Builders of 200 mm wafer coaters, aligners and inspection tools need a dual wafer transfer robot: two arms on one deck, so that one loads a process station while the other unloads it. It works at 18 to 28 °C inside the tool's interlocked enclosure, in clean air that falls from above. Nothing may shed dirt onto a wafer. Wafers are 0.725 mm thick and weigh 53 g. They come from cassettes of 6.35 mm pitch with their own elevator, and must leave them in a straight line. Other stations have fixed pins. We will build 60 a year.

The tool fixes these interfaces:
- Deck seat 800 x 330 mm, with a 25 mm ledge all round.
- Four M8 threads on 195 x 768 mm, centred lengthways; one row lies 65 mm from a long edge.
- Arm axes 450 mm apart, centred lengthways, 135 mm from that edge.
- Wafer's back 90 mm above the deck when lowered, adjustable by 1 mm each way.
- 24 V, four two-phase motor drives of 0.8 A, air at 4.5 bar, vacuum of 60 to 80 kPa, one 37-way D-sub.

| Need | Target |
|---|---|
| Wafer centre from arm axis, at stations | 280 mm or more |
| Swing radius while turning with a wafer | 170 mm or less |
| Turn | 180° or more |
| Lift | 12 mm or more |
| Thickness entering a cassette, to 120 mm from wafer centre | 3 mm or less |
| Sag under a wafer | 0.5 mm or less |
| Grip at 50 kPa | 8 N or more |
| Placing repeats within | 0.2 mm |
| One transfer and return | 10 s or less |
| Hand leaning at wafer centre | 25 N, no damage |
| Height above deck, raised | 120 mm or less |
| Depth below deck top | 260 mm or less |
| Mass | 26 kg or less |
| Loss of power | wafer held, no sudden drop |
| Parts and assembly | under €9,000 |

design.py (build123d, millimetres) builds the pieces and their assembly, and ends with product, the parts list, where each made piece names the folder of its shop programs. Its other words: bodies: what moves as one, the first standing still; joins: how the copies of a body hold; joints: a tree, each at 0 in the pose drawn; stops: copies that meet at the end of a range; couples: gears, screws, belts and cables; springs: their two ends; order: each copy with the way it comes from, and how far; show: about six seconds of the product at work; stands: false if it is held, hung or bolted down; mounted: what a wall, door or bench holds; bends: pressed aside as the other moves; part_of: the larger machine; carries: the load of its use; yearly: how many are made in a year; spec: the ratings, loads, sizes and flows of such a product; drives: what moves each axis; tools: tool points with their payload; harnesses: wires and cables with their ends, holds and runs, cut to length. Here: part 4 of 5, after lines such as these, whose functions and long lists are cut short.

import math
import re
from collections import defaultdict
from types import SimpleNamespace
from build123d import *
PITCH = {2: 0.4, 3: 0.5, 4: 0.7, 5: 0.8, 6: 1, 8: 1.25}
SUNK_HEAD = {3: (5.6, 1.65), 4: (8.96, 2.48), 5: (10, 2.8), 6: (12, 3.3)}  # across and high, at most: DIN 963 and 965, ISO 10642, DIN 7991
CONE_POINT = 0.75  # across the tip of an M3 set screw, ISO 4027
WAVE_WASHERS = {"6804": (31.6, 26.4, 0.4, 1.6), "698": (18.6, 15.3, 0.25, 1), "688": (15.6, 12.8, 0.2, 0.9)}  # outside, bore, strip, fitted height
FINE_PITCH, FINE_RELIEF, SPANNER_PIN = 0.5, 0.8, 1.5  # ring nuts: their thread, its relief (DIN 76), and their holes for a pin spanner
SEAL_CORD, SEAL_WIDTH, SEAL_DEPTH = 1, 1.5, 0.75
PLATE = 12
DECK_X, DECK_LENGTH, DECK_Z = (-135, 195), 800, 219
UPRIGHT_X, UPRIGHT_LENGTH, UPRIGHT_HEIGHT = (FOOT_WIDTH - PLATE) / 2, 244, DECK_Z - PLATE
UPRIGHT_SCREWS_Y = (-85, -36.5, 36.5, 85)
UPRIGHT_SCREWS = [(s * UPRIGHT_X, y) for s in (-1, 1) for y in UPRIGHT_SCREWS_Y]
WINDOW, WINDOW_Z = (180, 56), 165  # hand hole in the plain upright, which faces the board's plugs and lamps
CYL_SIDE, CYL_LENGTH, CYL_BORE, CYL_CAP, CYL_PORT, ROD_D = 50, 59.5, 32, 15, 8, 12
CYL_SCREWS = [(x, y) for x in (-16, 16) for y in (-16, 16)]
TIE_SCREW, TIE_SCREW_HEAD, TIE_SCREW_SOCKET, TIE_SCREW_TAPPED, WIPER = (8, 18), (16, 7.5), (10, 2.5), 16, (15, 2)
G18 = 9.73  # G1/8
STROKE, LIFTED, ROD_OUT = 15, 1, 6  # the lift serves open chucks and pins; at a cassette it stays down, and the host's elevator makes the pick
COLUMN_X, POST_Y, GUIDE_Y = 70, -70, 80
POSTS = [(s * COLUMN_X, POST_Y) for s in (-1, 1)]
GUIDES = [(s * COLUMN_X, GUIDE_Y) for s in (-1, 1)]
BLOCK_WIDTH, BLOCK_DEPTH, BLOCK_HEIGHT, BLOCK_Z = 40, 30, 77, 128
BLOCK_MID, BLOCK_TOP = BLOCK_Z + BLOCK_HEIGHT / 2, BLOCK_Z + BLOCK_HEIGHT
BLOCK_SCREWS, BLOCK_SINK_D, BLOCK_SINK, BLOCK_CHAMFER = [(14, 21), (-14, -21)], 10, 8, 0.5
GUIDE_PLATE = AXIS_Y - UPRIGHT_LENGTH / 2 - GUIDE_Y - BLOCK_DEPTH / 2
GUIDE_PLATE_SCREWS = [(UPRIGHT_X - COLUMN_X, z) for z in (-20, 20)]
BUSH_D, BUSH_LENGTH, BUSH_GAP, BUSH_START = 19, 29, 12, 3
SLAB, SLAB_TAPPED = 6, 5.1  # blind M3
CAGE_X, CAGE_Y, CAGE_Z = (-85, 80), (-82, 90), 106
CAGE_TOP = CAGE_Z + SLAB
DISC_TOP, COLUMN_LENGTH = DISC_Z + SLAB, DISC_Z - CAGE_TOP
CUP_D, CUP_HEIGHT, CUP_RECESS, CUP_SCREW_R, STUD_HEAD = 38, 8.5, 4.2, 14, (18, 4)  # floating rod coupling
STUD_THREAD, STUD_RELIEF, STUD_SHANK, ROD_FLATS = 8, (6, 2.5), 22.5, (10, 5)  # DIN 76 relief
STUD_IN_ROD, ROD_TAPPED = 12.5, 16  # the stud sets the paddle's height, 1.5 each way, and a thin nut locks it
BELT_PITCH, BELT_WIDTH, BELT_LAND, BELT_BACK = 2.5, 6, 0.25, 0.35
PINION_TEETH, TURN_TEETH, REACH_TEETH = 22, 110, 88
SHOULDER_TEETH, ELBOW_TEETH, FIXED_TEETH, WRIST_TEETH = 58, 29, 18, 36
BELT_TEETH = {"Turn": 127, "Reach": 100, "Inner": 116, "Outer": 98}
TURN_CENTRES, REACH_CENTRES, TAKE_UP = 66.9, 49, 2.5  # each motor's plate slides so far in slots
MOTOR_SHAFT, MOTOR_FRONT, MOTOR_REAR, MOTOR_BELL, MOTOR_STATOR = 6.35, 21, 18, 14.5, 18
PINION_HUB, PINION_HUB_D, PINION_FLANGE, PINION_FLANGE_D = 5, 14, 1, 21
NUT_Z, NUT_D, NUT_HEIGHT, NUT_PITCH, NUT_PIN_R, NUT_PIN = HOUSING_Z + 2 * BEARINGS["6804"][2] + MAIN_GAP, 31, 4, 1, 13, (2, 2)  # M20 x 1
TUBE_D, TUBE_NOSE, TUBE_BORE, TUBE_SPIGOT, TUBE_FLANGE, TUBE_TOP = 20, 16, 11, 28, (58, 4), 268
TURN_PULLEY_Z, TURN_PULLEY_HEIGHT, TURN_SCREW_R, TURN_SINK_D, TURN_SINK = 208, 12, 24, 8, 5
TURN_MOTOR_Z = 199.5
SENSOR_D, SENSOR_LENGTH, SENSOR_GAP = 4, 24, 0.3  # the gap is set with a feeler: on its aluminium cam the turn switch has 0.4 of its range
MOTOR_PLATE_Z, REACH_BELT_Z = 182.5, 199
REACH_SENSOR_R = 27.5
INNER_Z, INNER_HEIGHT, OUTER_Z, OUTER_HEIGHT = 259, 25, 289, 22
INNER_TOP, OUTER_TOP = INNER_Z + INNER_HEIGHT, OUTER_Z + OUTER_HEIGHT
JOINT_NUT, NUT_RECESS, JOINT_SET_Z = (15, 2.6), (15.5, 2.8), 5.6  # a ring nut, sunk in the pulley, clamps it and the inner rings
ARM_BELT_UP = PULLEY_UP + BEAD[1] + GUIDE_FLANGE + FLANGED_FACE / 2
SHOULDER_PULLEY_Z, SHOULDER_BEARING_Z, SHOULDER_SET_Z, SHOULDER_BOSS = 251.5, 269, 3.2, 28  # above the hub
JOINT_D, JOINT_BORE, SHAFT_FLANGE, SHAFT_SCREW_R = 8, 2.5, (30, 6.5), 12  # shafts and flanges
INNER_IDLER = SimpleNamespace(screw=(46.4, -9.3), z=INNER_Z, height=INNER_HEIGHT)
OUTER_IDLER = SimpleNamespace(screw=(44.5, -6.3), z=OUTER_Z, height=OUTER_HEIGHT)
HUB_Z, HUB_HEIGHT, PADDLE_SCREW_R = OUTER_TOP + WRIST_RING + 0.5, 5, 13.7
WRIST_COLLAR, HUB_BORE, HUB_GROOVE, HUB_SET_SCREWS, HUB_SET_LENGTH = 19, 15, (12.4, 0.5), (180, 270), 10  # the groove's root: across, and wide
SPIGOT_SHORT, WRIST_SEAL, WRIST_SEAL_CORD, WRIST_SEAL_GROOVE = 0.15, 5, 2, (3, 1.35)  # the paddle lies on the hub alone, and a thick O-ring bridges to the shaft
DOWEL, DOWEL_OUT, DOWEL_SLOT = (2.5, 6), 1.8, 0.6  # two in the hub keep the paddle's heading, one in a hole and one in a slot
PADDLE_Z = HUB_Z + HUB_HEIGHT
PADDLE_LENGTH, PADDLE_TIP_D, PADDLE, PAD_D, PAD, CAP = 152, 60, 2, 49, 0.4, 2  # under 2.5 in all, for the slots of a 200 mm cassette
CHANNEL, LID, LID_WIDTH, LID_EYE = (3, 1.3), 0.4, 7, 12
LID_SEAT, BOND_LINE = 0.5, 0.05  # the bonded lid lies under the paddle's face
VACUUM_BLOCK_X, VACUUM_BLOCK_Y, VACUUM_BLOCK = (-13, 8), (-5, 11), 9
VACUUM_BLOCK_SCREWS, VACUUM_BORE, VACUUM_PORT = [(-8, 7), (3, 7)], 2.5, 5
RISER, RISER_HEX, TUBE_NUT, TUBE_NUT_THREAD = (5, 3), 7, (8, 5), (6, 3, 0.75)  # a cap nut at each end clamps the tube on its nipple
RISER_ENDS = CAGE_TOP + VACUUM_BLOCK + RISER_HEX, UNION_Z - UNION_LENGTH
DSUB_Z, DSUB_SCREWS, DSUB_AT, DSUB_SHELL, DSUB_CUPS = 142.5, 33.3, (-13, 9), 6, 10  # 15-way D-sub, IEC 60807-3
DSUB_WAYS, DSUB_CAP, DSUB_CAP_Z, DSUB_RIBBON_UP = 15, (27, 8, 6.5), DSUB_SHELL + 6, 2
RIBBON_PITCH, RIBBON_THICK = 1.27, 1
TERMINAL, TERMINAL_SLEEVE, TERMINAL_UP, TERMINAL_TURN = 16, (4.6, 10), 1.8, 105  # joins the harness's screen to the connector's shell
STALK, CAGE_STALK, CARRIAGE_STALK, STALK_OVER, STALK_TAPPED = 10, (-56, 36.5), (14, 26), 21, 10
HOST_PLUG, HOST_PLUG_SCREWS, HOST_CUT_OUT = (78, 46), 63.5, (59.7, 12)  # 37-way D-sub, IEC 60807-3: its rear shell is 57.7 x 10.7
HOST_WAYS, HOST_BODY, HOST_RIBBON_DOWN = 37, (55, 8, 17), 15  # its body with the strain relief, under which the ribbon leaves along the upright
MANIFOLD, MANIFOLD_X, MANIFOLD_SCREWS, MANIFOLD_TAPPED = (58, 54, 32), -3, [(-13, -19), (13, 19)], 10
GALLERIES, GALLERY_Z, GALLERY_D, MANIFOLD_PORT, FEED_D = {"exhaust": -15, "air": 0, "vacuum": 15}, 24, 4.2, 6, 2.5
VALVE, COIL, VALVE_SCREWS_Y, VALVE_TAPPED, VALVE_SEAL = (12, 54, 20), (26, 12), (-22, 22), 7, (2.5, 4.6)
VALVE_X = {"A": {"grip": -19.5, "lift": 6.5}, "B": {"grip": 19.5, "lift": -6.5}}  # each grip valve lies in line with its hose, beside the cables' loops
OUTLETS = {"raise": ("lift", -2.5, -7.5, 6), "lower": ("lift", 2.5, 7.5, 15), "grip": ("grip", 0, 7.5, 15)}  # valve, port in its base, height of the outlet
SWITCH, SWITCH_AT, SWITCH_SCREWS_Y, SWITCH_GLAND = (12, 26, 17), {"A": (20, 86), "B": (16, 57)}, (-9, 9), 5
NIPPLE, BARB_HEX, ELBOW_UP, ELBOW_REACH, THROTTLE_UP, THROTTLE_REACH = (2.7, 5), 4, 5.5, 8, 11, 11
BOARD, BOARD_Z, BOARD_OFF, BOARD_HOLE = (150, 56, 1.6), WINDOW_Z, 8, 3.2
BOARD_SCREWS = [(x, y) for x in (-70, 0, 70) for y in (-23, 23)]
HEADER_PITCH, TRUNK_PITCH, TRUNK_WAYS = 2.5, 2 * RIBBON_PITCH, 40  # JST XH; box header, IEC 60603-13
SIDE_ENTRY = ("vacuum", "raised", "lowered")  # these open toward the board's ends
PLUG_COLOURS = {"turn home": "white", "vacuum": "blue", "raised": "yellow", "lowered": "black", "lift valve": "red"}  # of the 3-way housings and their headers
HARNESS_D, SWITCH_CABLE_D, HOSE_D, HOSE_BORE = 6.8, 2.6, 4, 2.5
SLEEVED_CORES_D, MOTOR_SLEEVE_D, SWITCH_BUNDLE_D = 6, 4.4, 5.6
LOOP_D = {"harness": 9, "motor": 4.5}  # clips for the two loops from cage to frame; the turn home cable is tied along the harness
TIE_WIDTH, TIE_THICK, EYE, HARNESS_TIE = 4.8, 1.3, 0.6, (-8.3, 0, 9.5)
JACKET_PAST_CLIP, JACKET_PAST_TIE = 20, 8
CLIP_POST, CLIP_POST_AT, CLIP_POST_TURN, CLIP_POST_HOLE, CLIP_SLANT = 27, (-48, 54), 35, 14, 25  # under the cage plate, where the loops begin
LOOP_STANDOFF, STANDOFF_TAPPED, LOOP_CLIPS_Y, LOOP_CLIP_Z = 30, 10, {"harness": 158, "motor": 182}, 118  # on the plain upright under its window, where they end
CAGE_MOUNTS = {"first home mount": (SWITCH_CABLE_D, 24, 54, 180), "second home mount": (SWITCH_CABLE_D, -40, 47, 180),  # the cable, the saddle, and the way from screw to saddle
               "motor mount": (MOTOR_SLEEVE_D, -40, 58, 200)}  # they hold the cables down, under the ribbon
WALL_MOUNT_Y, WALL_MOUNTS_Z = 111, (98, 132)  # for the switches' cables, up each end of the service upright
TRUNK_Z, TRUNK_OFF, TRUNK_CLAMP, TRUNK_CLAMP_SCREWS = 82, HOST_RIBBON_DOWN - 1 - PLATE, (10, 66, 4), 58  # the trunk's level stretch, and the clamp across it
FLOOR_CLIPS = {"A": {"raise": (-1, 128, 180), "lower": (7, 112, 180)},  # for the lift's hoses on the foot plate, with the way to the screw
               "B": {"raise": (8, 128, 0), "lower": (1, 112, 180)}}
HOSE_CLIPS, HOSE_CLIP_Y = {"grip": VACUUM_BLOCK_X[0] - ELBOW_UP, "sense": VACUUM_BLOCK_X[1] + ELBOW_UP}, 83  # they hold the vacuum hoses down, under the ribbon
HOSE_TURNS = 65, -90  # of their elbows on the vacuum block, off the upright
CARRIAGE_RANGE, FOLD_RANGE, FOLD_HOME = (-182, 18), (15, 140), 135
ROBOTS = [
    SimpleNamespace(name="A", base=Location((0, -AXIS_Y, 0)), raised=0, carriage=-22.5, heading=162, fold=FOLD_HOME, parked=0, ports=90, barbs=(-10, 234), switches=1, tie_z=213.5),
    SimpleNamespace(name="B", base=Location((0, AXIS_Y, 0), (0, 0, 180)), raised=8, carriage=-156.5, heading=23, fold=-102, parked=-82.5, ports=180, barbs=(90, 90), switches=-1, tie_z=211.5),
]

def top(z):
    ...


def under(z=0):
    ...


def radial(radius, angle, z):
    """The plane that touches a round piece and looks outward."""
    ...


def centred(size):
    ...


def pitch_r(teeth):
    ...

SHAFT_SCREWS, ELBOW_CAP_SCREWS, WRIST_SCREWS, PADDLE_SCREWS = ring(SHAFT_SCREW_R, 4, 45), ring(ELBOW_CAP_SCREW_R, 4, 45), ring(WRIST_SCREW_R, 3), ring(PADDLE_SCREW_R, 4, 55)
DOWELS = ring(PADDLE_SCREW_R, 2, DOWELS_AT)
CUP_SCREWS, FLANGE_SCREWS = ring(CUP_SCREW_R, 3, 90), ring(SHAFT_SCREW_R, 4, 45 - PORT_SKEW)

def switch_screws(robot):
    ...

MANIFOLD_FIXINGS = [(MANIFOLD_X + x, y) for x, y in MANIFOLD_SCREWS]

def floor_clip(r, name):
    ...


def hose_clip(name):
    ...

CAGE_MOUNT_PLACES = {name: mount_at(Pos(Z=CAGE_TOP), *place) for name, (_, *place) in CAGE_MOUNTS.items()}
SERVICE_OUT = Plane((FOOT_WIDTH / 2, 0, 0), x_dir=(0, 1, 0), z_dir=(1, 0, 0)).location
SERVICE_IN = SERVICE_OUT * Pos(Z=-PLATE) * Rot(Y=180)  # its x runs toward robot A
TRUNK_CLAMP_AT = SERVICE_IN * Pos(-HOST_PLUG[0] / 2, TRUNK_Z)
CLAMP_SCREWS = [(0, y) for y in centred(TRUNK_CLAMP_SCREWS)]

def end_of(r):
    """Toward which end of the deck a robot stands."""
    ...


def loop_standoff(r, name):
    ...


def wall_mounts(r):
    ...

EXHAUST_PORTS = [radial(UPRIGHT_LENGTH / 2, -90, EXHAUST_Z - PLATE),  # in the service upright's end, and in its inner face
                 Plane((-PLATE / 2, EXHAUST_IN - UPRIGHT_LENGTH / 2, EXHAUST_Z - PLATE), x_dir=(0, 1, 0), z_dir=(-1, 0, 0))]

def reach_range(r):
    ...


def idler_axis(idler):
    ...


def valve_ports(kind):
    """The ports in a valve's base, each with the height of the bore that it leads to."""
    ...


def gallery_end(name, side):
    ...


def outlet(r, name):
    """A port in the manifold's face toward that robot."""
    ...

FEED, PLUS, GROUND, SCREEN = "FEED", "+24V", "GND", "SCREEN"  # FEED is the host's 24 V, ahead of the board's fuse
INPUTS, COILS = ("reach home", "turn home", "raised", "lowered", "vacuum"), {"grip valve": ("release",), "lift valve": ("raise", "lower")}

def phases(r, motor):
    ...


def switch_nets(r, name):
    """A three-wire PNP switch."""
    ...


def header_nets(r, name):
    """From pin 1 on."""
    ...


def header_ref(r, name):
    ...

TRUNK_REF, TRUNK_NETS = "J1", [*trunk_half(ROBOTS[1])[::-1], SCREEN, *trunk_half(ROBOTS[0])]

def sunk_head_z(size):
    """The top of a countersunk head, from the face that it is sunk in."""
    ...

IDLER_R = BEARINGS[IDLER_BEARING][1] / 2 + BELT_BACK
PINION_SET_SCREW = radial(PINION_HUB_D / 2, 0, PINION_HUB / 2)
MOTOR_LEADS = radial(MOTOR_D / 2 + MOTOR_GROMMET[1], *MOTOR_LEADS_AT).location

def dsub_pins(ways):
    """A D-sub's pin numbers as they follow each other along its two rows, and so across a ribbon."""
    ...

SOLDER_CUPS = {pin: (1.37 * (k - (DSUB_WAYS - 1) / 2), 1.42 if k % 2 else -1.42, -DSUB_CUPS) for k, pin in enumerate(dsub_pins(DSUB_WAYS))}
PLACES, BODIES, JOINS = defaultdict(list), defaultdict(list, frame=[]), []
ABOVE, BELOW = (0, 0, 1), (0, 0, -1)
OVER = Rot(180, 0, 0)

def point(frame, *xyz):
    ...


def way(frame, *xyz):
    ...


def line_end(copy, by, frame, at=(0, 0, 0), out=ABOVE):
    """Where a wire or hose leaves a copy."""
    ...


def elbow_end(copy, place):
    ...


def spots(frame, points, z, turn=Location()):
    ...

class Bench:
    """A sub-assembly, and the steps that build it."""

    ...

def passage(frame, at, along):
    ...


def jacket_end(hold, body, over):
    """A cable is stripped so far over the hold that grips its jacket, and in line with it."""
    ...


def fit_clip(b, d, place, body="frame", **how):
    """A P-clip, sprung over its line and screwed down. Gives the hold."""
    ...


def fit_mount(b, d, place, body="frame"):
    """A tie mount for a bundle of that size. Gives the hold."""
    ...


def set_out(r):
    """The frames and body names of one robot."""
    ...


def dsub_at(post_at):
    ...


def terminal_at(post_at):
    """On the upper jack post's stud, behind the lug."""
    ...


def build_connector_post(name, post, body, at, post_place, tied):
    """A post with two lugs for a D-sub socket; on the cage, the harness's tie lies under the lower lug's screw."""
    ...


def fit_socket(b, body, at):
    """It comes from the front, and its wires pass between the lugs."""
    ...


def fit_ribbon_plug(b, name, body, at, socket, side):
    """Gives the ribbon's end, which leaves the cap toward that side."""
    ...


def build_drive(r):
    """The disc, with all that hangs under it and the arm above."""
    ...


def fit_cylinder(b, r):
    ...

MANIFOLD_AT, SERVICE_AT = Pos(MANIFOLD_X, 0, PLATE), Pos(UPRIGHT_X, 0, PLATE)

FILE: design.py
EXHAUST_ELBOWS = MANIFOLD_AT * gallery_end("exhaust", 1).location * Rot(Z=45), SERVICE_AT * EXHAUST_PORTS[1].location
HOST_AT = SERVICE_OUT * Pos(*HOST_PLUG, 1)
BAY = SimpleNamespace(ends={}, holds={}, laid_after={})  # the wiring between the uprights that serves both robots


def valve_at(x):
    return MANIFOLD_AT * Pos(x, 0, MANIFOLD[2])


def build_valve_block():
    b = Bench("valve block")
    b.put("Manifold", "frame", MANIFOLD_AT)
    b.each("Blanking plug", "frame", [MANIFOLD_AT * gallery_end(name, -1).location for name in GALLERIES])
    elbow = b.put("Barb elbow", "frame", EXHAUST_ELBOWS[0])
    BAY.ends["manifold"] = {**elbow_end(elbow, EXHAUST_ELBOWS[0]), "after": elbow}  # its hose is pushed on here, as the upright will stand close by
    b.each("Inlet fitting", "frame", [MANIFOLD_AT * gallery_end(name, 1).location for name in ("air", "vacuum")])
    for r in ROBOTS:
        for name in OUTLETS:
            place = MANIFOLD_AT * outlet(r, name).location
            if name == "grip":  # it points up, so that its hose rises to the cage in one bow, over the cables' loops
                r.ends["grip outlet"] = elbow_end(b.put("Barb elbow", "frame", place), place)
            else:
                r.ends[f"{name} outlet"] = line_end(b.put("Barb M5", "frame", place), "fitting", place, (0, 0, BARB_HEX + NIPPLE[1]))
    for r in ROBOTS:
        for kind, x in VALVE_X[r.name].items():
            b.each("Valve seal", "frame", spots(valve_at(x), [port[:2] for port in valve_ports(kind)], SEAL_DEPTH / 2))
            valve = b.put(f"{kind.capitalize()} valve", "frame", valve_at(x))
            r.ends[f"{kind} valve"] = line_end(valve, "lead", valve_at(x), (0, end_of(r) * COIL[0] / 2, VALVE[2] + COIL[1] / 2), (0, end_of(r), 0))
            b.each("Cap screw M3x25", "frame", spots(valve_at(x), [(0, y) for y in VALVE_SCREWS_Y], VALVE[2]))
    return b


def fit_vacuum_switch(b, r):
    place = r.base * Pos(*SWITCH_AT[r.name], PLATE)
    switch = b.put("Vacuum switch", "frame", place)
    r.ends["vacuum"] = line_end(switch, "lead", place, (0, 0, SWITCH[2] + SWITCH_GLAND))
    r.ends["sense port"] = line_end(switch, "fitting", place, (0, SWITCH[1] / 2 + NIPPLE[1], SWITCH[2] / 2), (0, 1, 0))
    b.each("Cap screw M3x25", "frame", spots(r.base, switch_screws(r), PLATE + SWITCH[2]))


def fit_cage_plate(b, r):
    plate, at = Bench(f"cage floor {r.name}"), r.cage_at
    plate.put("Cage plate", r.cage, at * Pos(Z=CAGE_Z))
    block = Bench(f"vacuum block {r.name}")
    block.put("Vacuum block", r.cage, at * Pos(Z=CAGE_TOP))
    barb = block.put("Riser barb", r.cage, at * Pos(Z=CAGE_TOP + VACUUM_BLOCK))
    r.riser = block.put("Riser tube", r.cage, at * Pos(Z=RISER_ENDS[0] + TUBE_NUT_THREAD[1]))
    block.put("Tube nut", r.cage, at * Pos(Z=RISER_ENDS[0]))
    block.put("Tube nut", r.cage, at * Pos(Z=RISER_ENDS[1]) * OVER, ABOVE)
    JOINS.append([r.riser, barb, "press"])
    r.elbows = [at * radial(abs(x), angle, CAGE_TOP + VACUUM_BLOCK / 2).location * Rot(Z=turn) for x, angle, turn in zip(VACUUM_BLOCK_X, (180, 0), HOSE_TURNS)]
    for name, place in zip(HOSE_CLIPS, r.elbows):
        r.ends[f"{name} elbow"] = elbow_end(block.put("Barb elbow", r.cage, place), place)
    plate.take(block, ABOVE)
    plate.each("Cross screw M3x12", r.cage, spots(at, VACUUM_BLOCK_SCREWS, CAGE_Z, OVER))
    r.clip_post_at = at * Pos(*CLIP_POST_AT, CAGE_Z) * Rot(Z=CLIP_POST_TURN + 90) * OVER
    post = plate.put("Clip post", r.cage, r.clip_post_at)
    r.holds["motor loop tie"] = {"tie": post, **passage(r.clip_post_at, (-(STALK + MOTOR_SLEEVE_D) / 2, 0, CLIP_POST - STALK / 2), ABOVE)}
    plate.put("Countersunk screw M4x12", r.cage, at * Pos(*CLIP_POST_AT, CAGE_TOP))
    for name, (d, *_) in CAGE_MOUNTS.items():
        r.holds[name] = fit_mount(plate, d, at * CAGE_MOUNT_PLACES[name], r.cage)
    connector = build_connector_post(f"cage connector {r.name}", "Cage connector post", r.cage, r.cage_plug_at, at * Pos(*CAGE_STALK, CAGE_TOP), True)
    r.holds["harness tie"] = connector.tie
    r.cage_socket, jack_posts = fit_socket(connector, r.cage, r.cage_plug_at)
    place = terminal_at(r.cage_plug_at)
    r.ends["shell"] = {**line_end(jack_posts[1], "ring M3", place, (TERMINAL, 0, TERMINAL_UP), (1, 0, 0)), "drawn": connector.put("Ring terminal", r.cage, place, travel=8)}
    r.laid_after["cage socket"] = r.ends["shell"]["drawn"]  # the harness comes soldered to its socket, and hangs from it until the drive is in
    connector.put("Terminal nut", r.cage, place * Pos(Z=EYE), travel=8)
    # The guide block will stand close behind this plug: it is locked on the bench, and the ribbon hangs from it until the drive is in.
    r.ends["cage plug"] = fit_ribbon_plug(connector, f"cage plug {r.name}", r.cage, r.cage_plug_at, r.cage_socket, 1)
    plate.take(connector, ABOVE)
    plate.put("Countersunk screw M4x12", r.cage, at * Pos(*CAGE_STALK, CAGE_Z) * OVER)
    r.posts = plate.each("Post", r.cage, spots(at, POSTS, CAGE_TOP))
    plate.each("Guide rod", r.cage, spots(at, GUIDES, CAGE_TOP))
    plate.each("Countersunk screw M6x16", r.cage, spots(at, POSTS + GUIDES, CAGE_Z, OVER))
    plate.put("Rod stud", r.cage, r.rod_at * Pos(Z=-STUD_IN_ROD), BELOW)
    plate.put("Coupling cup", r.cage, at * Pos(Z=CAGE_Z - CUP_HEIGHT), BELOW, travel=45)
    plate.each("Cap screw M3x12", r.cage, spots(at, CUP_SCREWS, CAGE_Z - CUP_HEIGHT, OVER))
    plate.put("Rod nut", r.cage, r.rod_at, BELOW)
    b.take(plate, ABOVE)
    r.laid_after["vacuum"] = b.last()
    for name in HOSE_CLIPS:
        r.holds[f"{name} clip"] = fit_clip(b, HOSE_D, at * hose_clip(name), r.cage)


def fit_guides(b, r):
    for x, y in GUIDES:
        back = r.base * Plane((x, y + BLOCK_DEPTH / 2 + GUIDE_PLATE, BLOCK_MID), x_dir=(1, 0, 0), z_dir=(0, -1, 0)).location
        plate_at = back * Rot(Z=180 * (x < 0))
        guide, at = Bench(f"guide {r.name} {'left' if x < 0 else 'right'}"), r.base * Pos(x, y, BLOCK_Z)
        block = guide.put("Guide block", "frame", at)
        guide.put("Ball bush", "frame", at * Pos(Z=BUSH_START + BUSH_LENGTH + BUSH_GAP), BELOW)
        guide.put("Bush spacer", "frame", at * Pos(Z=BUSH_START + BUSH_LENGTH), BELOW)
        guide.put("Ball bush", "frame", at * Pos(Z=BUSH_START), BELOW)
        JOINS.append([guide.put("Circlip", "frame", at * Pos(Z=BUSH_START - 1), BELOW), block, "snap"])
        guide.put("Guide plate", "frame", plate_at, way(back, *BELOW))
        guide.each("Cap screw M5x30", "frame", spots(back, BLOCK_SCREWS, GUIDE_PLATE + BLOCK_DEPTH - BLOCK_SINK))
        b.take(guide, ABOVE, travel=130)
        b.each("Cap screw M5x20", "frame", spots(plate_at, GUIDE_PLATE_SCREWS, GUIDE_PLATE))
    r.springs = b.each(f"Lift spring {r.name}", "frame", spots(r.base, GUIDES, BLOCK_TOP), travel=45)


def connect_drive(b, r):
    """The lines are laid into the notch from its open end and led out through the window, where each gets its clip and standoff.
    These go in and are screwed on from outside; then the board is plugged, and the ribbon into the carriage."""
    r.laid_after["drive"] = b.last()
    place = r.clip_post_at * radial(STALK / 2, 0, CLIP_POST_HOLE).location * Rot(Z=-90 - CLIP_SLANT)
    r.holds["cage clip"] = fit_clip(b, LOOP_D["harness"], place, r.cage, travel=15)
    r.ends["cage jacket"] = jacket_end(r.holds["cage clip"], r.cage, JACKET_PAST_CLIP)
    for name, d in LOOP_D.items():
        holder, place = Bench(f"{name} loop clip {r.name}"), loop_standoff(r, name)
        holder.put("Clip standoff", "frame", place)
        r.holds[f"{name} clip"] = fit_clip(holder, d, place * Pos(Z=LOOP_STANDOFF))
        b.take(holder, ABOVE, path=[[1, 0, WINDOW_Z - LOOP_CLIP_Z], [-2 * LOOP_STANDOFF, 0, 0]])
        b.put("Cross screw M3x20", "frame", place * Pos(Z=-PLATE) * OVER)
    r.ends["frame jacket"] = jacket_end(r.holds["harness clip"], "frame", JACKET_PAST_CLIP)
    r.ends["carriage plug"] = fit_ribbon_plug(b, f"carriage plug {r.name}", r.turning, r.carriage_plug_at, r.carriage_socket, -1)


def fit_robot(b, r):
    b.take(build_drive(r), ABOVE, travel=140)
    b.each("Countersunk screw M6x16", r.cage, spots(r.cage_at, POSTS + GUIDES, DISC_TOP), travel=17)
    JOINS.append([r.riser, r.union, "press"])  # the upper cap nut, loose on the tube until now, is screwed up here
    connect_drive(b, r)
    at, lid_up = r.paddle_at, LID_SEAT - BOND_LINE - LID
    dowelled = Bench(f"hub {r.name}")
    hub = dowelled.put("Paddle hub", r.hand_body, at * Pos(Z=HUB_Z))
    JOINS.extend([pin, hub, "press"] for pin in dowelled.each("Paddle dowel", r.hand_body, spots(at, DOWELS, PADDLE_Z + DOWEL_OUT - DOWEL[1])))
    b.take(dowelled, ABOVE)
    socket_r = (HUB_GROOVE[0] + CONE_POINT) / 2 + HUB_SET_LENGTH
    r.hub_screws = [b.put("Cone set screw M3x10", r.hand_body, at * radial(socket_r, angle, HUB_Z + HUB_HEIGHT / 2).location) for angle in HUB_SET_SCREWS]
    b.put("Wrist seal", r.wrist, at * Pos(Z=PADDLE_Z + (lid_up - SPIGOT_SHORT - WRIST_SEAL_GROOVE[1]) / 2))
    blade = Bench(f"blade {r.name}")
    r.paddle = blade.put("Paddle", r.hand_body, at * Pos(Z=PADDLE_Z))
    JOINS.append([blade.put("Channel lid", r.hand_body, at * Pos(Z=PADDLE_Z + lid_up), BELOW), r.paddle, "glue"])
    b.take(blade, ABOVE)
    b.put("Paddle cap", r.hand_body, at * Pos(Z=PADDLE_Z + PADDLE))
    b.each("Slotted screw M3x8", r.hand_body, spots(at, PADDLE_SCREWS, PADDLE_Z + PADDLE + CAP))
    tie_at = Pos(COLUMN_X, point(r.base, 0, POST_Y)[1], r.tie_z)
    r.tie = b.put(f"Transit tie {r.name}", r.cage, tie_at, in_place="tied")
    JOINS.append([r.tie, r.posts[r.name == "A"], "tie"])


BOARD_FOOT = SERVICE_IN * Pos(0, BOARD_Z)
BOARD_FACE = BOARD_FOOT * Pos(Z=BOARD_OFF + BOARD[2])


def build_service_side():
    """The trunk's header plug goes through the cut-out ahead of the host socket."""
    b = Bench("service side")
    b.put("Service upright", "frame", SERVICE_AT)
    b.put("Barb elbow", "frame", SERVICE_AT * EXHAUST_PORTS[0].location * Rot(Z=-100))
    BAY.ends["upright"] = elbow_end(b.put("Barb elbow", "frame", EXHAUST_ELBOWS[1]), EXHAUST_ELBOWS[1])
    for r in ROBOTS:
        for name, place in zip(("lower mount", "upper mount"), wall_mounts(r)):
            r.holds[name] = fit_mount(b, SWITCH_BUNDLE_D, place)
    b.each("Board standoff", "frame", spots(BOARD_FOOT, BOARD_SCREWS, 0))
    BAY.board = b.put("Interface board", "frame", BOARD_FOOT * Pos(Z=BOARD_OFF))
    b.each("Cap screw M3x6", "frame", spots(BOARD_FACE, BOARD_SCREWS, 0))
    socket = b.put("Host socket", "frame", HOST_AT)
    BAY.ends["host"] = {**line_end(socket, f"D-sub {HOST_WAYS}", HOST_AT, (0, HOST_BODY[1] / 2, -HOST_RIBBON_DOWN), BELOW),
                        "drawn": socket, "exit": way(HOST_AT, 0, 1, 0), "row": way(HOST_AT, -1, 0, 0)}
    b.each("Jack post", "frame", spots(HOST_AT, [(x, 0) for x in centred(HOST_PLUG_SCREWS)], 0))
    BAY.laid_after["trunk"] = b.last()
    BAY.holds["clamp"] = {"by": b.put("Trunk clamp", "frame", TRUNK_CLAMP_AT), **passage(TRUNK_CLAMP_AT, (0, 0, TRUNK_OFF), (1, 0, 0)), "row": list(ABOVE)}
    b.each("Cap screw M3x10", "frame", spots(TRUNK_CLAMP_AT, CLAMP_SCREWS, TRUNK_CLAMP[2]))
    return b


def build_machine():
    b = Bench("machine")
    for r in ROBOTS:
        set_out(r)
    b.put("Foot plate", "frame", Location())
    b.take(build_valve_block(), ABOVE)
    b.each("Countersunk screw M4x20", "frame", spots(Location(), MANIFOLD_FIXINGS, 0, OVER))
    for r in ROBOTS:
        fit_vacuum_switch(b, r)
        fit_cylinder(b, r)
        r.laid_after["air"] = b.last()
        for name in FLOOR_CLIPS[r.name]:
            r.holds[f"{name} clip"] = fit_clip(b, HOSE_D, floor_clip(r, name))
    b.take(build_service_side(), ABOVE, travel=100)
    b.each("Countersunk screw M5x25", "frame", spots(Location(), [(UPRIGHT_X, y) for y in UPRIGHT_SCREWS_Y], 0, OVER))
    BAY.laid_after["fixed"] = b.last()  # valves, switches and exhaust are connected while the plain side is open
    b.put("Upright", "frame", Pos(-UPRIGHT_X, 0, PLATE))
    b.each("Countersunk screw M5x25", "frame", spots(Location(), [(-UPRIGHT_X, y) for y in UPRIGHT_SCREWS_Y], 0, OVER))
    for r in ROBOTS:
        fit_cage_plate(b, r)
        fit_guides(b, r)
    b.put("Deck", "frame", Pos(Z=DECK_Z))
    b.each("Countersunk screw M6x25", "frame", spots(Location(), UPRIGHT_SCREWS, DECK_Z + PLATE))
    for r in ROBOTS:
        fit_robot(b, r)
    return b.steps


ORDER = build_machine()


# ======== Axes

def joints(r):
    def hinge(name, on, moves, at, **more):
        return {"name": f"{name} {r.name}", "type": "hinge", "on": on, "moves": moves, "at": at, "axis": [0, 0, 1], **more}

    return [
        {"name": f"lift {r.name}", "type": "slide", "on": "frame", "moves": r.cage, "at": point(r.base, *GUIDES[1], BLOCK_MID), "axis": [0, 0, 1], "range": lift_range(r)},
        hinge("turn", r.cage, r.turning, point(r.cage_at, 0, 0, DISC_TOP), range=turn_range(r)),
        hinge("reach", r.turning, r.inner, point(r.cage_at, 0, 0, SHOULDER_BEARING_Z), range=reach_range(r)),
        hinge("elbow", r.inner, r.outer, point(r.outer_at, 0, 0, INNER_TOP)),
        hinge("wrist", r.outer, r.wrist, point(r.wrist_at, 0, 0, OUTER_TOP)),
        hinge("paddle setting", r.wrist, r.hand_body, point(r.wrist_at, 0, 0, HUB_Z), holds_by=[r.hub_screws[0], r.wrist_shaft]),
        hinge("inner idler", r.inner, r.inner_idler, point(r.inner_at, *idler_axis(INNER_IDLER), INNER_Z + ARM_BELT_UP)),
        hinge("outer idler", r.outer, r.outer_idler, point(r.outer_at, *idler_axis(OUTER_IDLER), OUTER_Z + ARM_BELT_UP)),
        hinge("turn rotor", r.cage, r.turn_rotor, point(r.cage_at, 0, TURN_CENTRES, TURN_MOTOR_Z)),
        hinge("reach rotor", r.turning, r.reach_rotor, point(r.carriage_at, REACH_CENTRES, 0, MOTOR_PLATE_Z)),
    ]


def lift_range(r):
    return [-LIFTED - r.raised, STROKE - LIFTED - r.raised]


def turn_range(r):
    return [a - r.carriage for a in CARRIAGE_RANGE]


def stops(r):
    def ends(name, travel, pairs):
        return [{"joint": f"{name} {r.name}", "at": end, "between": pair} for end, pair in zip(travel, pairs)]

    return (ends("lift", lift_range(r), [r.cylinder[::-1]] * 2) + ends("turn", turn_range(r), [[r.turn_pin, pin] for pin in r.turn_stops])
            + ends("reach", reach_range(r), [[r.reach_pulley, r.reach_pin]] * 2))


def couples(r):
    def belt(follows, drive, ratio, between, copy, **more):
        return {"follows": f"{follows} {r.name}", "drive": f"{drive} {r.name}", "ratio": ratio, "between": between, "belt": copy, **more}

    return [
        belt("turn rotor", "turn", TURN_TEETH / PINION_TEETH, [r.turn_pinion, r.turn_pulley], r.turn_belt),
        belt("reach rotor", "reach", REACH_TEETH / PINION_TEETH, [r.reach_pinion, r.reach_pulley], r.reach_belt),
        # Each arm belt rides on its link round a pulley that stands still, as a planet gear would
        belt("elbow", "reach", -SHOULDER_TEETH / ELBOW_TEETH, [r.elbow_pulley, r.shoulder_pulley], r.inner_belt, planet=True),
        belt("wrist", "elbow", -FIXED_TEETH / WRIST_TEETH, [r.wrist_pulley, r.fixed_pulley], r.outer_belt, planet=True),
        # An idler runs on the back of its belt, and so turns against the pulleys as under a crossed belt.
        belt("inner idler", "elbow", -pitch_r(ELBOW_TEETH) / IDLER_R, [r.inner_idler_ring, r.elbow_pulley], r.inner_belt, crossed=True),
        belt("outer idler", "wrist", -pitch_r(WRIST_TEETH) / IDLER_R, [r.outer_idler_ring, r.wrist_pulley], r.outer_belt, crossed=True),
    ]


AIR_BAR = 4.5
PINION_RATED, PINION_PEAK = 0.24, 0.33  # N m: what a motor gives at speed, and where it stalls at its set current; the seven teeth in mesh carry that


def drives(r):
    def stepper(name, motor, teeth, speed):
        ratio = teeth / PINION_TEETH
        return {"joint": f"{name} {r.name}", "by": motor, "rated": round(PINION_RATED * ratio, 2), "peak": round(PINION_PEAK * ratio, 2), "speed": speed, "brake": False}

    push = math.pi * CYL_BORE ** 2 / 40  # N a bar; there is no rod brake: the valve's closed centre shuts the air in
    return [{"joint": f"lift {r.name}", "by": r.cylinder, "rated": round(AIR_BAR * push), "peak": round(6 * push), "speed": 30, "brake": False},
            stepper("turn", r.turn_motor, TURN_TEETH, 180), stepper("reach", r.reach_motor, REACH_TEETH, 150)]


def stand(r, carriage, fold, lift):
    """The joint values for a carriage angle, a fold and a height over the lower stop."""
    return {f"turn {r.name}": carriage - r.carriage, f"reach {r.name}": r.hand * fold - r.fold, f"lift {r.name}": lift - LIFTED - r.raised}


A, B = ROBOTS
SHOW = [{"move": {**stand(A, carriage, fold, lift), **stand(B, carriage, fold, lift), "paddle setting B": -B.parked}, "seconds": seconds} for carriage, fold, lift, seconds in (
    (-180, FOLD_HOME, 0, 1), (-180, 20, 0, 0.9), (-180, 20, STROKE, 0.5), (-180, FOLD_HOME, STROKE, 0.9),
    (0, FOLD_HOME, STROKE, 1.1), (0, 20, STROKE, 0.9), (0, 20, 0, 0.5), (0, FOLD_HOME, 0, 0.9))]


# ======== Wiring and hoses
# Supplies, all from the host tool:
#   24 V DC 0.5 A, fused there at 1 A, and four microstep drives (24 V, set to 0.8 A peak) at the host socket; air at 4.5 bar and vacuum at the manifold's inlets.
# Its stop button and door interlocks ramp the drives down, and then cut them and the 24 V. Without current nothing lets go or moves:
#   the grip valve stays open, and its non-return keeps the paddle's vacuum if the supply fails; the lift valve centres and shuts both cylinder ports.
# Host socket - trunk (37-way ribbon, AWG28) - interface board, with its 0.5 A fuse and valve drivers; and from the board's headers, for each robot:
#   turn motor: its four AWG22 leads in a sleeve, through a loop from frame to cage;
#   reach motor and reach home switch: harness (8 x 0.25, screened) in a second loop, cage socket, 15-way ribbon, carriage socket, their own leads;
#   turn home switch: its cable (3 x 0.14: 24 V, output, 0 V), tied along the harness;
#   vacuum switch, and the cylinder's switches for raised and lowered: their cables (3 x 0.14), in one bundle up the service upright;
#   lift valve (three AWG26 leads: 24 V, raise, lower) and grip valve (two: 24 V, release).
# Air: inlet - manifold - lift valve - throttles - cylinder; the exhaust goes through the manifold to the elbow on the service upright, and is piped away.
# Vacuum: inlet - manifold - non-return and grip valve - vacuum block (with a branch to the switch) - riser - union - shafts and link tubes - paddle.

MOTOR_AMPS, SUPPLY_AMPS, COIL_AMPS, SWITCH_AMPS = 0.8, 0.5, 0.05, 0.02
MOTOR_COLOURS, SWITCH_COLOURS, COIL_COLOURS = ("orange", "red", "white", "blue"), ("brown", "black", "blue"), ("red", "black", "white")
HARNESS_COLOURS = ("white", "brown", "green", "yellow", "red", "pink", "blue", "grey")  # the eight of DIN 47100, with red for 24 V and blue for 0 V
# The 15-way D-subs: the motor at the ribbon's lower edge, the switch at its upper one, and a core at 0 V between them as a guard, which ends at the carriage's socket.
# The other seven are spares.
MOTOR_PINS, HOME_PINS, GUARD_PIN = (1, 9, 2, 10), (8, 15, 7), 12
HARNESS_PINS = (*MOTOR_PINS, *HOME_PINS, GUARD_PIN)
HARNESS_AMPS = [MOTOR_AMPS] * len(MOTOR_PINS) + [SWITCH_AMPS] * len(HOME_PINS) + [0]

# Breakouts: place, and heading.
SLEEVE_MOUTH = (-72, 25, 121), (0, 3, -2)  # the harness's cores and screen on the cage
SWITCH_FORK = {"A": ((-24, 28, 76), (1, 2, 0)), "B": ((-8, 52, 72), (-1, 2, 0))}

# Runs: ends and holds by name, the free length to the next
# On the cage:
RIBBON_LENGTH = 126  # a shorter one snaps over against the turn motor

RIBBON_LIES = {"A": [(-50, 53), (-42, 24), (-37, -8), (-20, -12)], "B": [(-52, 54), (-44, 32), (-20, 20), (4, 19)]}
CORES_RUN = ["cups", 28, "mouth"]
SCREEN_RUN = ["shell", 53, (-90, 34, 151), (-85, 21, 140), "mouth"]
SLEEVE_RUN = ["mouth", 12.5, "harness tie", 23.5, (-72, 49, 113), "cage jacket"]
TURN_HOME_RUN = ["turn home", 72, (8, 76, 228), (34, 83, 229), "spacer tie", 116, (54, 58, 195), (46, 56, 150),
                 "first home mount", 66, (-14, 50, 125), "second home mount", 56, (-62, 48, 116), (-66, 52, 104), "cage clip"]
TURN_MOTOR_RUN = ["motor", 44, (-25, 43, 176), (-28, 54, 185), "motor tie", 63, (-29, 64, 135), "motor mount", 65, (-57, 52, 117), (-61, 50, 108), (-53, 46, 99), "motor loop tie"]
# On the carriage:
REACH_HOME_RUN = ["reach home", 56, (-27, -10, 157), (-24, -19, 167), "switch tie", 55, (-15, 17, 178), (4, 19, 179), "post tie", JACKET_PAST_TIE, "home jacket", 20, "home cups"]
REACH_MOTOR_RUN = {"A": ["motor", 110, (18, -20, 151), (14, -2, 136), (24, 16, 123), (35, 31, 128), (28, 27, 137), "motor cups"],
                   "B": ["motor", 42, (23, -24, 159), (20, -13, 168), "reach motor tie", 57, (19, 2, 140), "motor cups"]}
# From the cage to the frame, where each hangs in a loop that rolls with the lift, and on the frame:
HARNESS_LOOP = ["cage clip", 186, (-46, 73, 60), (-23, 105, 46), (-5, 145, 68), "harness clip"]
MOTOR_LOOP = ["motor loop tie", 232, (-42, 56, 50), (-22, 108, 28), (-5, 168, 62), "motor clip"]
ROUTES = {
    "A": {
        "raise": [116, "raise clip", 61.5],
        "lower": [104, "lower clip", 78.5],
        "grip": [77, "grip clip", 160, (-21, 166, 96)],
        "sense": [75.5, "sense clip", 165, (17, 146, 68)],
        "lowered": [98, (-36, 2, 17), (-51, 10, 28), (-37, 14, 54)],
        "raised": [33],
        "pair": [115, (8, 75, 77)],
        "vacuum": [75],
        "harness": [77, (-6, 182, 172)],
        "turn home": [80, (4, 158, 160)],
        "turn motor": [90, (-6, 203, 165)],
        "grip valve": [108, (-14, 202, 86), (8, 198, 112)],
        "lift valve": [102, (13, 188, 95), (12, 178, 125)],
    },
    "B": {
        "raise": [134, (-22, 42, 20), (4, 75, 16), "raise clip", 61.5],
        "lower": [129, (-22, 42, 56), (-3, 75, 30), "lower clip", 79],
        "grip": [77, "grip clip", 160, (-18, 164, 98)],
        "sense": [75.5, "sense clip", 175, (15, 134, 72)],
        "lowered": [80, (-4, 33, 17), (-3, 42, 40)],
        "raised": [39],
        "pair": [85],
        "vacuum": [110, (0, 85, 70)],
        "harness": [77, (6, 182, 172)],
        "turn home": [80, (-4, 158, 160)],
        "turn motor": [90, (6, 203, 165)],
        "grip valve": [95, (-16, 197, 100)],
        "lift valve": [106, (0, 200, 78), (-14, 184, 105), (-10, 176, 136)],
    },
}
SWITCH_TAILS = {"vacuum": 47, "lowered": 56, "raised": 68}
TRUNK_LENGTHS, TRUNK_RAMP, EXHAUST_LENGTH = (72, 127), [(112, TRUNK_OFF), (136, 21)], 95  # the trunk leaves the upright for its header: height, and off the upright


def run(frame, *via, **how):
    return {"via": [point(frame, *step) if isinstance(step, tuple) else step for step in via], **how}


def harness(owner, name, after, runs, ends=None, holds=None, **lines):
    """It takes those of its owner's ends and holds that its runs name."""
    named = [step for one in runs for step in one["via"]]
    ends, holds = ({key: value for key, value in {**fitted, **(own or {})}.items() if key in named} for fitted, own in ((owner.ends, ends), (owner.holds, holds)))
    return {"name": name, "after": after, "ends": ends, "holds": holds, "runs": runs, **lines}


def board_plug(r, name):
    colour = f"{PLUG_COLOURS[name]} housing and header, and " if name in PLUG_COLOURS else ""
    return {"board": BAY.board, "ref": header_ref(r, name), "keyed": f"{colour}marker sleeve {header_ref(r, name)}"}


def solder_cups(socket, post_at, pins):
    place, middle = dsub_at(post_at), [sum(values) / len(pins) for values in zip(*(SOLDER_CUPS[pin] for pin in pins))]
    return {**line_end(socket, "solder", place, middle, BELOW), "pins": {str(pin): point(place, *SOLDER_CUPS[pin]) for pin in pins}}


def leads(nets, start, end, size, colours, amps, pins=None):
    """Single wires, from pin 1 on unless the pins at their end are given."""
    return [[net, f"{start}.{k + 1}", f"{end}.{pins[k] if pins else k + 1}", f"{size} {colours[k]}", amps] for k, net in enumerate(nets)]


def switch_cable(r, name, end):
    return {"kind": "3x0.14 grey PUR robot cable", "d": SWITCH_CABLE_D, "from": name, "to": end,
            "cores": [[net, str(pin), str(pin), colour, SWITCH_AMPS] for pin, (net, colour) in enumerate(zip(switch_nets(r, name), SWITCH_COLOURS), 1)]}


def hose(owner, name, after, frame, start, route, end):
    return harness(owner, name, after, [run(frame, start, *route, end)], cables=[{"kind": f"black PU hose {HOSE_D}x{HOSE_BORE}", "d": HOSE_D, "from": start, "to": end}])


def trunk():
    """A 40-way ribbon less its last three cores. It lies flat on the service upright, and two folds bring it under the board's header."""
    motors = [net for r in ROBOTS for motor in ("turn", "reach") for net in phases(r, motor)]
    amps = {FEED: SUPPLY_AMPS / 2, GROUND: SUPPLY_AMPS / 2, SCREEN: 0, **dict.fromkeys(motors, MOTOR_AMPS)}
    cores = [[net, str(pin), str(k), "grey", amps.get(net, SWITCH_AMPS)] for k, (net, pin) in enumerate(zip(TRUNK_NETS, dsub_pins(HOST_WAYS)), 1)]
    x, (first, second) = (HOST_WAYS - TRUNK_WAYS) * RIBBON_PITCH / 2, TRUNK_LENGTHS
    folds = [(along, TRUNK_Z, TRUNK_OFF) for along in (-HOST_PLUG[0], x)]
    way_there = run(SERVICE_IN, "host", first, folds[0], "clamp", second, folds[1], *((x, *place) for place in TRUNK_RAMP), "board", dressed=True)
    return harness(BAY, "Trunk", BAY.laid_after["trunk"], [way_there], {"board": {"board": BAY.board, "ref": TRUNK_REF, "exit": list(BELOW)}},
                   cables=[{"kind": f"ribbon {HOST_WAYS}-way", "from": "host", "to": "board", "cores": cores}])


def exhaust_hose():
    return hose(BAY, "Exhaust hose", BAY.laid_after["fixed"], Location(), "manifold", [EXHAUST_LENGTH], "upright")


def ribbon(r):
    """Fine-stranded, for flexing. It stands on edge, and rolls round the riser as the carriage turns."""
    cores = [[net, str(pin), str(pin), "black", amps] for net, pin, amps in zip(header_nets(r, "harness"), HARNESS_PINS, HARNESS_AMPS)]
    return harness(r, f"Ribbon {r.name}", r.laid_after["drive"], [run(r.cage_at * Pos(Z=DSUB_Z), "cage plug", RIBBON_LENGTH, *RIBBON_LIES[r.name], "carriage plug")],
                   cables=[{"kind": f"black high-flex ribbon {DSUB_WAYS}-way", "from": "cage plug", "to": "carriage plug", "cores": cores}])


def carriage_leads(r):
    """The reach motor and its home switch, soldered to the carriage's socket. The slack for that hangs in a sleeve on robot A, and is tied to the motor on B."""
    at = r.carriage_at
    ends = {"motor": line_end(r.reach_motor[0], "lead", r.reach_motor_at * MOTOR_LEADS),
            "motor cups": solder_cups(r.carriage_socket, r.carriage_plug_at, MOTOR_PINS), "home cups": solder_cups(r.carriage_socket, r.carriage_plug_at, HOME_PINS)}
    return [harness(r, f"Reach motor {r.name}", r.laid_after["carriage"], [run(at, *REACH_MOTOR_RUN[r.name], cover="sleeve")], ends,
                    wires=leads(phases(r, "reach"), "motor", "motor cups", "AWG22 flex", MOTOR_COLOURS, MOTOR_AMPS, MOTOR_PINS)),
            harness(r, f"Reach home {r.name}", r.laid_after["carriage"], [run(at, *REACH_HOME_RUN)], ends,
                    cables=[switch_cable(r, "reach home", "home jacket")],
                    wires=leads(switch_nets(r, "reach home"), "home jacket", "home cups", "0.14 mm2 flex", SWITCH_COLOURS, SWITCH_AMPS, HOME_PINS))]


def loop_frame(r):
    """A loop rises half as far as its cage."""
    return r.base * Pos(Z=r.raised / 2)


def cage_harness(r):
    """Its jacket spans the loop, from clip to clip. Beyond them the cores go on in sleeves: through the notch to the cage's socket, and up to the board."""
    at, routes = r.cage_at, ROUTES[r.name]
    cores = list(enumerate(zip(header_nets(r, "harness"), HARNESS_PINS, HARNESS_COLOURS, HARNESS_AMPS), 1))
    screen = len(cores) + 1
    on_bench = {"cups": solder_cups(r.cage_socket, r.cage_plug_at, HARNESS_PINS), "shell": r.ends["shell"]}
    ends = {**{name: {**end, "after": r.laid_after["cage socket"]} for name, end in on_bench.items()}, "plug": board_plug(r, "harness"), "home plug": board_plug(r, "turn home")}
    runs = [run(at, *CORES_RUN), run(at, *SCREEN_RUN, cover="shrink"), run(at, *SLEEVE_RUN, cover="sleeve"), run(at, *TURN_HOME_RUN),
            run(at, "cage jacket", JACKET_PAST_CLIP, "cage clip"), run(loop_frame(r), *HARNESS_LOOP, cover="ties"), run(r.base, "harness clip", JACKET_PAST_CLIP, "frame jacket"),
            run(r.base, "frame jacket", *routes["harness"], "plug", cover="sleeve"), run(r.base, "harness clip", *routes["turn home"], "home plug")]
    cable = {"kind": f"{len(cores)}x0.25 screened robot cable", "d": HARNESS_D, "from": "frame jacket", "to": "cage jacket",
             "cores": [[net, str(k), str(k), colour, amps] for k, (net, _, colour, amps) in cores] + [[SCREEN, str(screen), str(screen), "screen", 0]]}
    tails = [(k, net, f"cups.{pin}", f"0.25 mm2 flex {colour}", amps) for k, (net, pin, colour, amps) in cores] + [(screen, SCREEN, "shell.1", "AWG22 flex black", 0)]
    wires = [[net, *span, size, amps] for k, net, end, size, amps in tails for span in ((f"plug.{k}", f"frame jacket.{k}"), (f"cage jacket.{k}", end))]
    return harness(r, f"Cage harness {r.name}", r.laid_after["drive"], runs, ends, {"mouth": passage(at, *SLEEVE_MOUTH)},
                   cables=[cable, switch_cable(r, "turn home", "home plug")], wires=wires)


def turn_motor_leads(r):
    runs = [run(r.cage_at, *TURN_MOTOR_RUN, cover="sleeve"), run(loop_frame(r), *MOTOR_LOOP, cover="sleeve"),
            run(r.base, "motor clip", *ROUTES[r.name]["turn motor"], "plug", cover="sleeve")]
    ends = {"motor": line_end(r.turn_motor[0], "lead", r.turn_motor_at * MOTOR_LEADS), "plug": board_plug(r, "turn motor")}
    return harness(r, f"Turn motor {r.name}", r.laid_after["drive"], runs, ends, wires=leads(phases(r, "turn"), "motor", "plug", "AWG22 flex", MOTOR_COLOURS, MOTOR_AMPS))


def switch_bundle(r):
    """The cables of the cylinder's switches and the vacuum switch."""
    at, routes = r.base, ROUTES[r.name]
    runs = [*(run(at, name, *routes[name], "fork") for name in ("lowered", "raised")), run(at, "vacuum", *routes["vacuum"], "lower mount"),
            run(at, "fork", *routes["pair"], "lower mount", WALL_MOUNTS_Z[1] - WALL_MOUNTS_Z[0], "upper mount", cover="ties"),
            *(run(at, "upper mount", SWITCH_TAILS[name], f"{name} plug") for name in SIDE_ENTRY)]
    return harness(r, f"Switches {r.name}", BAY.laid_after["fixed"], runs, {f"{name} plug": board_plug(r, name) for name in SIDE_ENTRY},
                   {"fork": passage(at, *SWITCH_FORK[r.name])}, cables=[switch_cable(r, name, f"{name} plug") for name in SIDE_ENTRY])


def valve_leads(r, valve):
    return harness(r, f"{valve.capitalize()} {r.name}", BAY.laid_after["fixed"], [run(r.base, valve, *ROUTES[r.name][valve], "plug", cover="twisted")],
                   {"plug": board_plug(r, valve)}, wires=leads(header_nets(r, valve), valve, "plug", "AWG26", COIL_COLOURS, COIL_AMPS))


def piping(r):
    lines = [("raise", "air", "raise throttle", "raise outlet"), ("lower", "air", "lower throttle", "lower outlet"),
             ("grip", "vacuum", "grip elbow", "grip outlet"), ("sense", "vacuum", "sense elbow", "sense port")]
    return [hose(r, f"{name.capitalize()} hose {r.name}", r.laid_after[stage], r.base, start, ROUTES[r.name][name], end) for name, stage, start, end in lines]


def robot_wiring(r):
    return [*piping(r), *(valve_leads(r, valve) for valve in COILS), switch_bundle(r), *carriage_leads(r), cage_harness(r), turn_motor_leads(r), ribbon(r)]


# ======== Threads, in each piece's own coordinates

def thread(face, points, d, depth, outside=False, start=0, pitch=None):
    return [{"male": outside, "d": d, "pitch": pitch or PITCH[d], "from": point(face.location, *p, -start), "to": point(face.location, *p, -depth)} for p in points]


def male(d, length, start=0, z=0, pitch=None):
    return thread(top(z), [(0, 0)], d, length, True, start, pitch)


def female(d, depth, z, pitch=None):
    return thread(top(z), [(0, 0)], d, depth, pitch=pitch)


def nut_thread(z, outside=False):
    d, length, pitch = TUBE_NUT_THREAD
    return thread(under(z), [(0, 0)], d, length, outside, pitch=pitch)


def made(material, finish, *names, **more):
    return {name: {"folder": name.lower().replace(" ", "_"), "material": material, "finish": finish, **more} for name in names}


def bought(name, material, finish, grams, **more):
    return {"bought": name, "material": material, "finish": finish, "grams": grams, **more}


def sunk(standard, size, length, grams):
    return bought(f"{standard} M{size} x {length}, A2", STAINLESS, "stainless steel", grams, threads=male(size, length, SUNK_HEAD[size][1], sunk_head_z(size)))


def wave_washer(kind, sold_for, newtons, grams):
    """It is listed under another bearing of the same outside diameter."""
    outside, bore, strip, _ = WAVE_WASHERS[kind]
    return bought(f"wave spring washer for bearing {sold_for}, {outside} x {bore} x {strip}, {newtons} N", "spring steel", "bright steel", grams, flexible=True)


ALUMINIUM, STAINLESS, NICKEL = "aluminium 6061-T6", "stainless steel 303", "nickel"
SHAFT_STEEL = "stainless steel 17-4PH"  # from bar that is sold aged (H1150): the arm's shafts bear a hand that leans on it
JOINT_END = male(JOINT_D, NUT_RECESS[1], z=NUT_RECESS[1], pitch=FINE_PITCH)
BLACK_ANODISED = "#1b1c20 anodised aluminium"
STEPPER = "stepper motor NEMA 23, round 56 x 50, double shaft 6.35, 0.6 N m, 24 V 12 W, four fine-stranded AWG22 leads 600 long"
CYLINDER = "compact air cylinder 32 x 15, inside thread M8"
UNION = "rotary union M5 for vacuum, barb 3"
SWIVEL = "swivel barb elbow M3 for vacuum, barb 2"
RIBBON_PLUG = "D-sub plug, 15-way, for ribbon cable"
CAP_SCREWS = [(3, 6), (3, 8), (3, 10), (3, 12), (3, 16), (3, 25), (4, 16), (5, 10), (5, 20), (5, 30), (6, 20)]

PIECES = {
    **made(ALUMINIUM, "#999693 anodised aluminium", "Deck"),
    **made(ALUMINIUM, "anodised aluminium", "Foot plate", "Upright", "Service upright", "Cage plate", "Post", "Manifold"),
    **made(ALUMINIUM, "aluminium", "Guide plate", "Guide block", "Bush spacer", "Coupling cup", "Disc", "Motor spacer", "Turn motor plate", "Sensor bar",
           "Turn pulley", "Carriage top", "Carriage block", "Reach pulley", "Vacuum flange", "Vacuum block",
           "Cage connector post", "Carriage connector post", "Clip post", "Connector lug", "Fixed pulley"),
    **made(STAINLESS, "stainless steel", "Elbow spacer"),
    **made(ALUMINIUM, "aluminium", "Elbow pulley", "Wrist pulley", set=True),
    **made("stainless steel 304", "stainless steel", "Elbow pulley flange", "Wrist pulley flange"),
    **made(ALUMINIUM, "aluminium", "Reach motor plate", threads=thread(top(SLAB), [(-REACH_SENSOR_R, 0)], SENSOR_D, SLAB, pitch=0.5)),
    **made("hardened shaft steel", "chrome", "Guide rod"),
    **made(STAINLESS, "stainless steel", "Bearing housing"),
    **made(SHAFT_STEEL, "stainless steel", "Reach shaft"),
    **made(SHAFT_STEEL, "stainless steel", "Elbow shaft", "Wrist shaft", threads=JOINT_END),
    **made(STAINLESS, "stainless steel", "Shoulder pulley"),
    **made(ALUMINIUM, BLACK_ANODISED, "Elbow cap"),
    **made(STAINLESS, "stainless steel", "Idler stud", "Wrist housing"),
    **made("brass C360", NICKEL, "Paddle hub"),
    **made(STAINLESS, "stainless steel", "Rod stud", threads=male(STUD_THREAD, STUD_SHANK, STUD_RELIEF[1], STUD_SHANK)),
    **made(STAINLESS, "stainless steel", "Turn tube", threads=male(TUBE_D, SHOULDER_PULLEY_Z - NUT_Z, z=SHOULDER_PULLEY_Z - TURN_PULLEY_Z, pitch=NUT_PITCH)),
    **made(STAINLESS, "stainless steel", "Lock nut", threads=female(TUBE_D, NUT_HEIGHT, NUT_HEIGHT, NUT_PITCH)),
    **made(ALUMINIUM, BLACK_ANODISED, "Inner link", "Outer link", "Paddle", "Paddle cap"),
    **made("aluminium 5052-H32", BLACK_ANODISED, "Inner cover", "Outer cover", "Channel lid"),
    **made("FR4", "green plastic", "Interface board"),
    **made(STAINLESS, "stainless steel", "Inner idler stud", "Joint spacer", "Turn spacer"),
    **made(STAINLESS, "stainless steel", "Joint nut", threads=female(JOINT_D, JOINT_NUT[1], JOINT_NUT[1], FINE_PITCH)),
    **made("stainless steel 430", "stainless steel", "Home flag"),
    "Turn motor bell": bought(STEPPER, "aluminium", "aluminium", 90),
    "Reach motor bell": bought(STEPPER, "aluminium", "black paint", 90),
    "Stepper case": bought(STEPPER, "steel", "black paint", 460),
    "Stepper shaft": bought(STEPPER, STAINLESS, "ground steel", 22),
    "Pinion": bought(f"timing pulley T2.5, {PINION_TEETH} teeth, zero gap, 6 mm belt, bore 6.35", "aluminium", "aluminium", 7,
                     threads=thread(PINION_SET_SCREW, [(0, 0)], 3, (PINION_HUB_D - MOTOR_SHAFT) / 2)),
    **{f"{name} belt": bought(f"timing belt T2.5, 6 wide, endless, {teeth * BELT_PITCH:g} long, {teeth} teeth", "rubber PU", "#94842e rubber", round(teeth / 40, 1), flexible=True)
       for name, teeth in BELT_TEETH.items()},
    "Cylinder body": bought(CYLINDER, "aluminium", "anodised aluminium", 210, threads=[
        hole for end in (top(CYL_LENGTH), under()) for hole in thread(end.offset(-TIE_SCREW_HEAD[1]), CYL_SCREWS, TIE_SCREW[0], TIE_SCREW[1] + 2)] + [
        port for z in (CYL_PORT, CYL_LENGTH - CYL_PORT) for port in thread(radial(CYL_SIDE / 2, 0, z), [(0, 0)], G18, 7, pitch=0.907)]),
    "Cylinder rod": bought(CYLINDER, STAINLESS, "stainless steel", 60, threads=female(STUD_THREAD, ROD_TAPPED, 0)),
    "Cylinder wiper": bought(CYLINDER, "rubber PU", "black rubber", 0.2),
    "Cylinder tie screw": bought(CYLINDER, "steel", "chrome", 13, threads=male(*TIE_SCREW) + thread(top(TIE_SCREW_HEAD[1]), [(0, 0)], 6, TIE_SCREW_TAPPED, start=TIE_SCREW_SOCKET[1])),
    "Cylinder switch": bought("magnetic cylinder switch, clip-in, PNP 24 V, with PUR cable 3 x 0.14", "PA6", "dark grey plastic", 3),
    "Throttle": bought("one-way flow control G1/8, swivelling, barb for 4 mm tube", "brass", NICKEL, 18, threads=male(G18, 5, pitch=0.907)),
    "Lift valve": bought("miniature sub-base solenoid valve 5/3, closed centre, two coils, common exhaust, 24 V 1 W, with AWG26 leads", "aluminium", "dark grey plastic", 55),
    "Grip valve": bought("miniature sub-base solenoid valve 3/2 for vacuum, normally open, non-return in its supply port, 24 V 1 W, with AWG26 leads", "aluminium", "dark grey plastic", 45),
    "Vacuum switch": bought("vacuum switch, 0 to -1 bar, PNP 24 V, with PUR cable 3 x 0.14", "aluminium", NICKEL, 20),
    "Inlet fitting": bought("push-in fitting M5, 4 mm tube", "brass", NICKEL, 5, threads=male(5, 4)),
    "Barb M3": bought("barb fitting M3, barb 2", "brass", NICKEL, 0.7, threads=male(3, 3.5)),
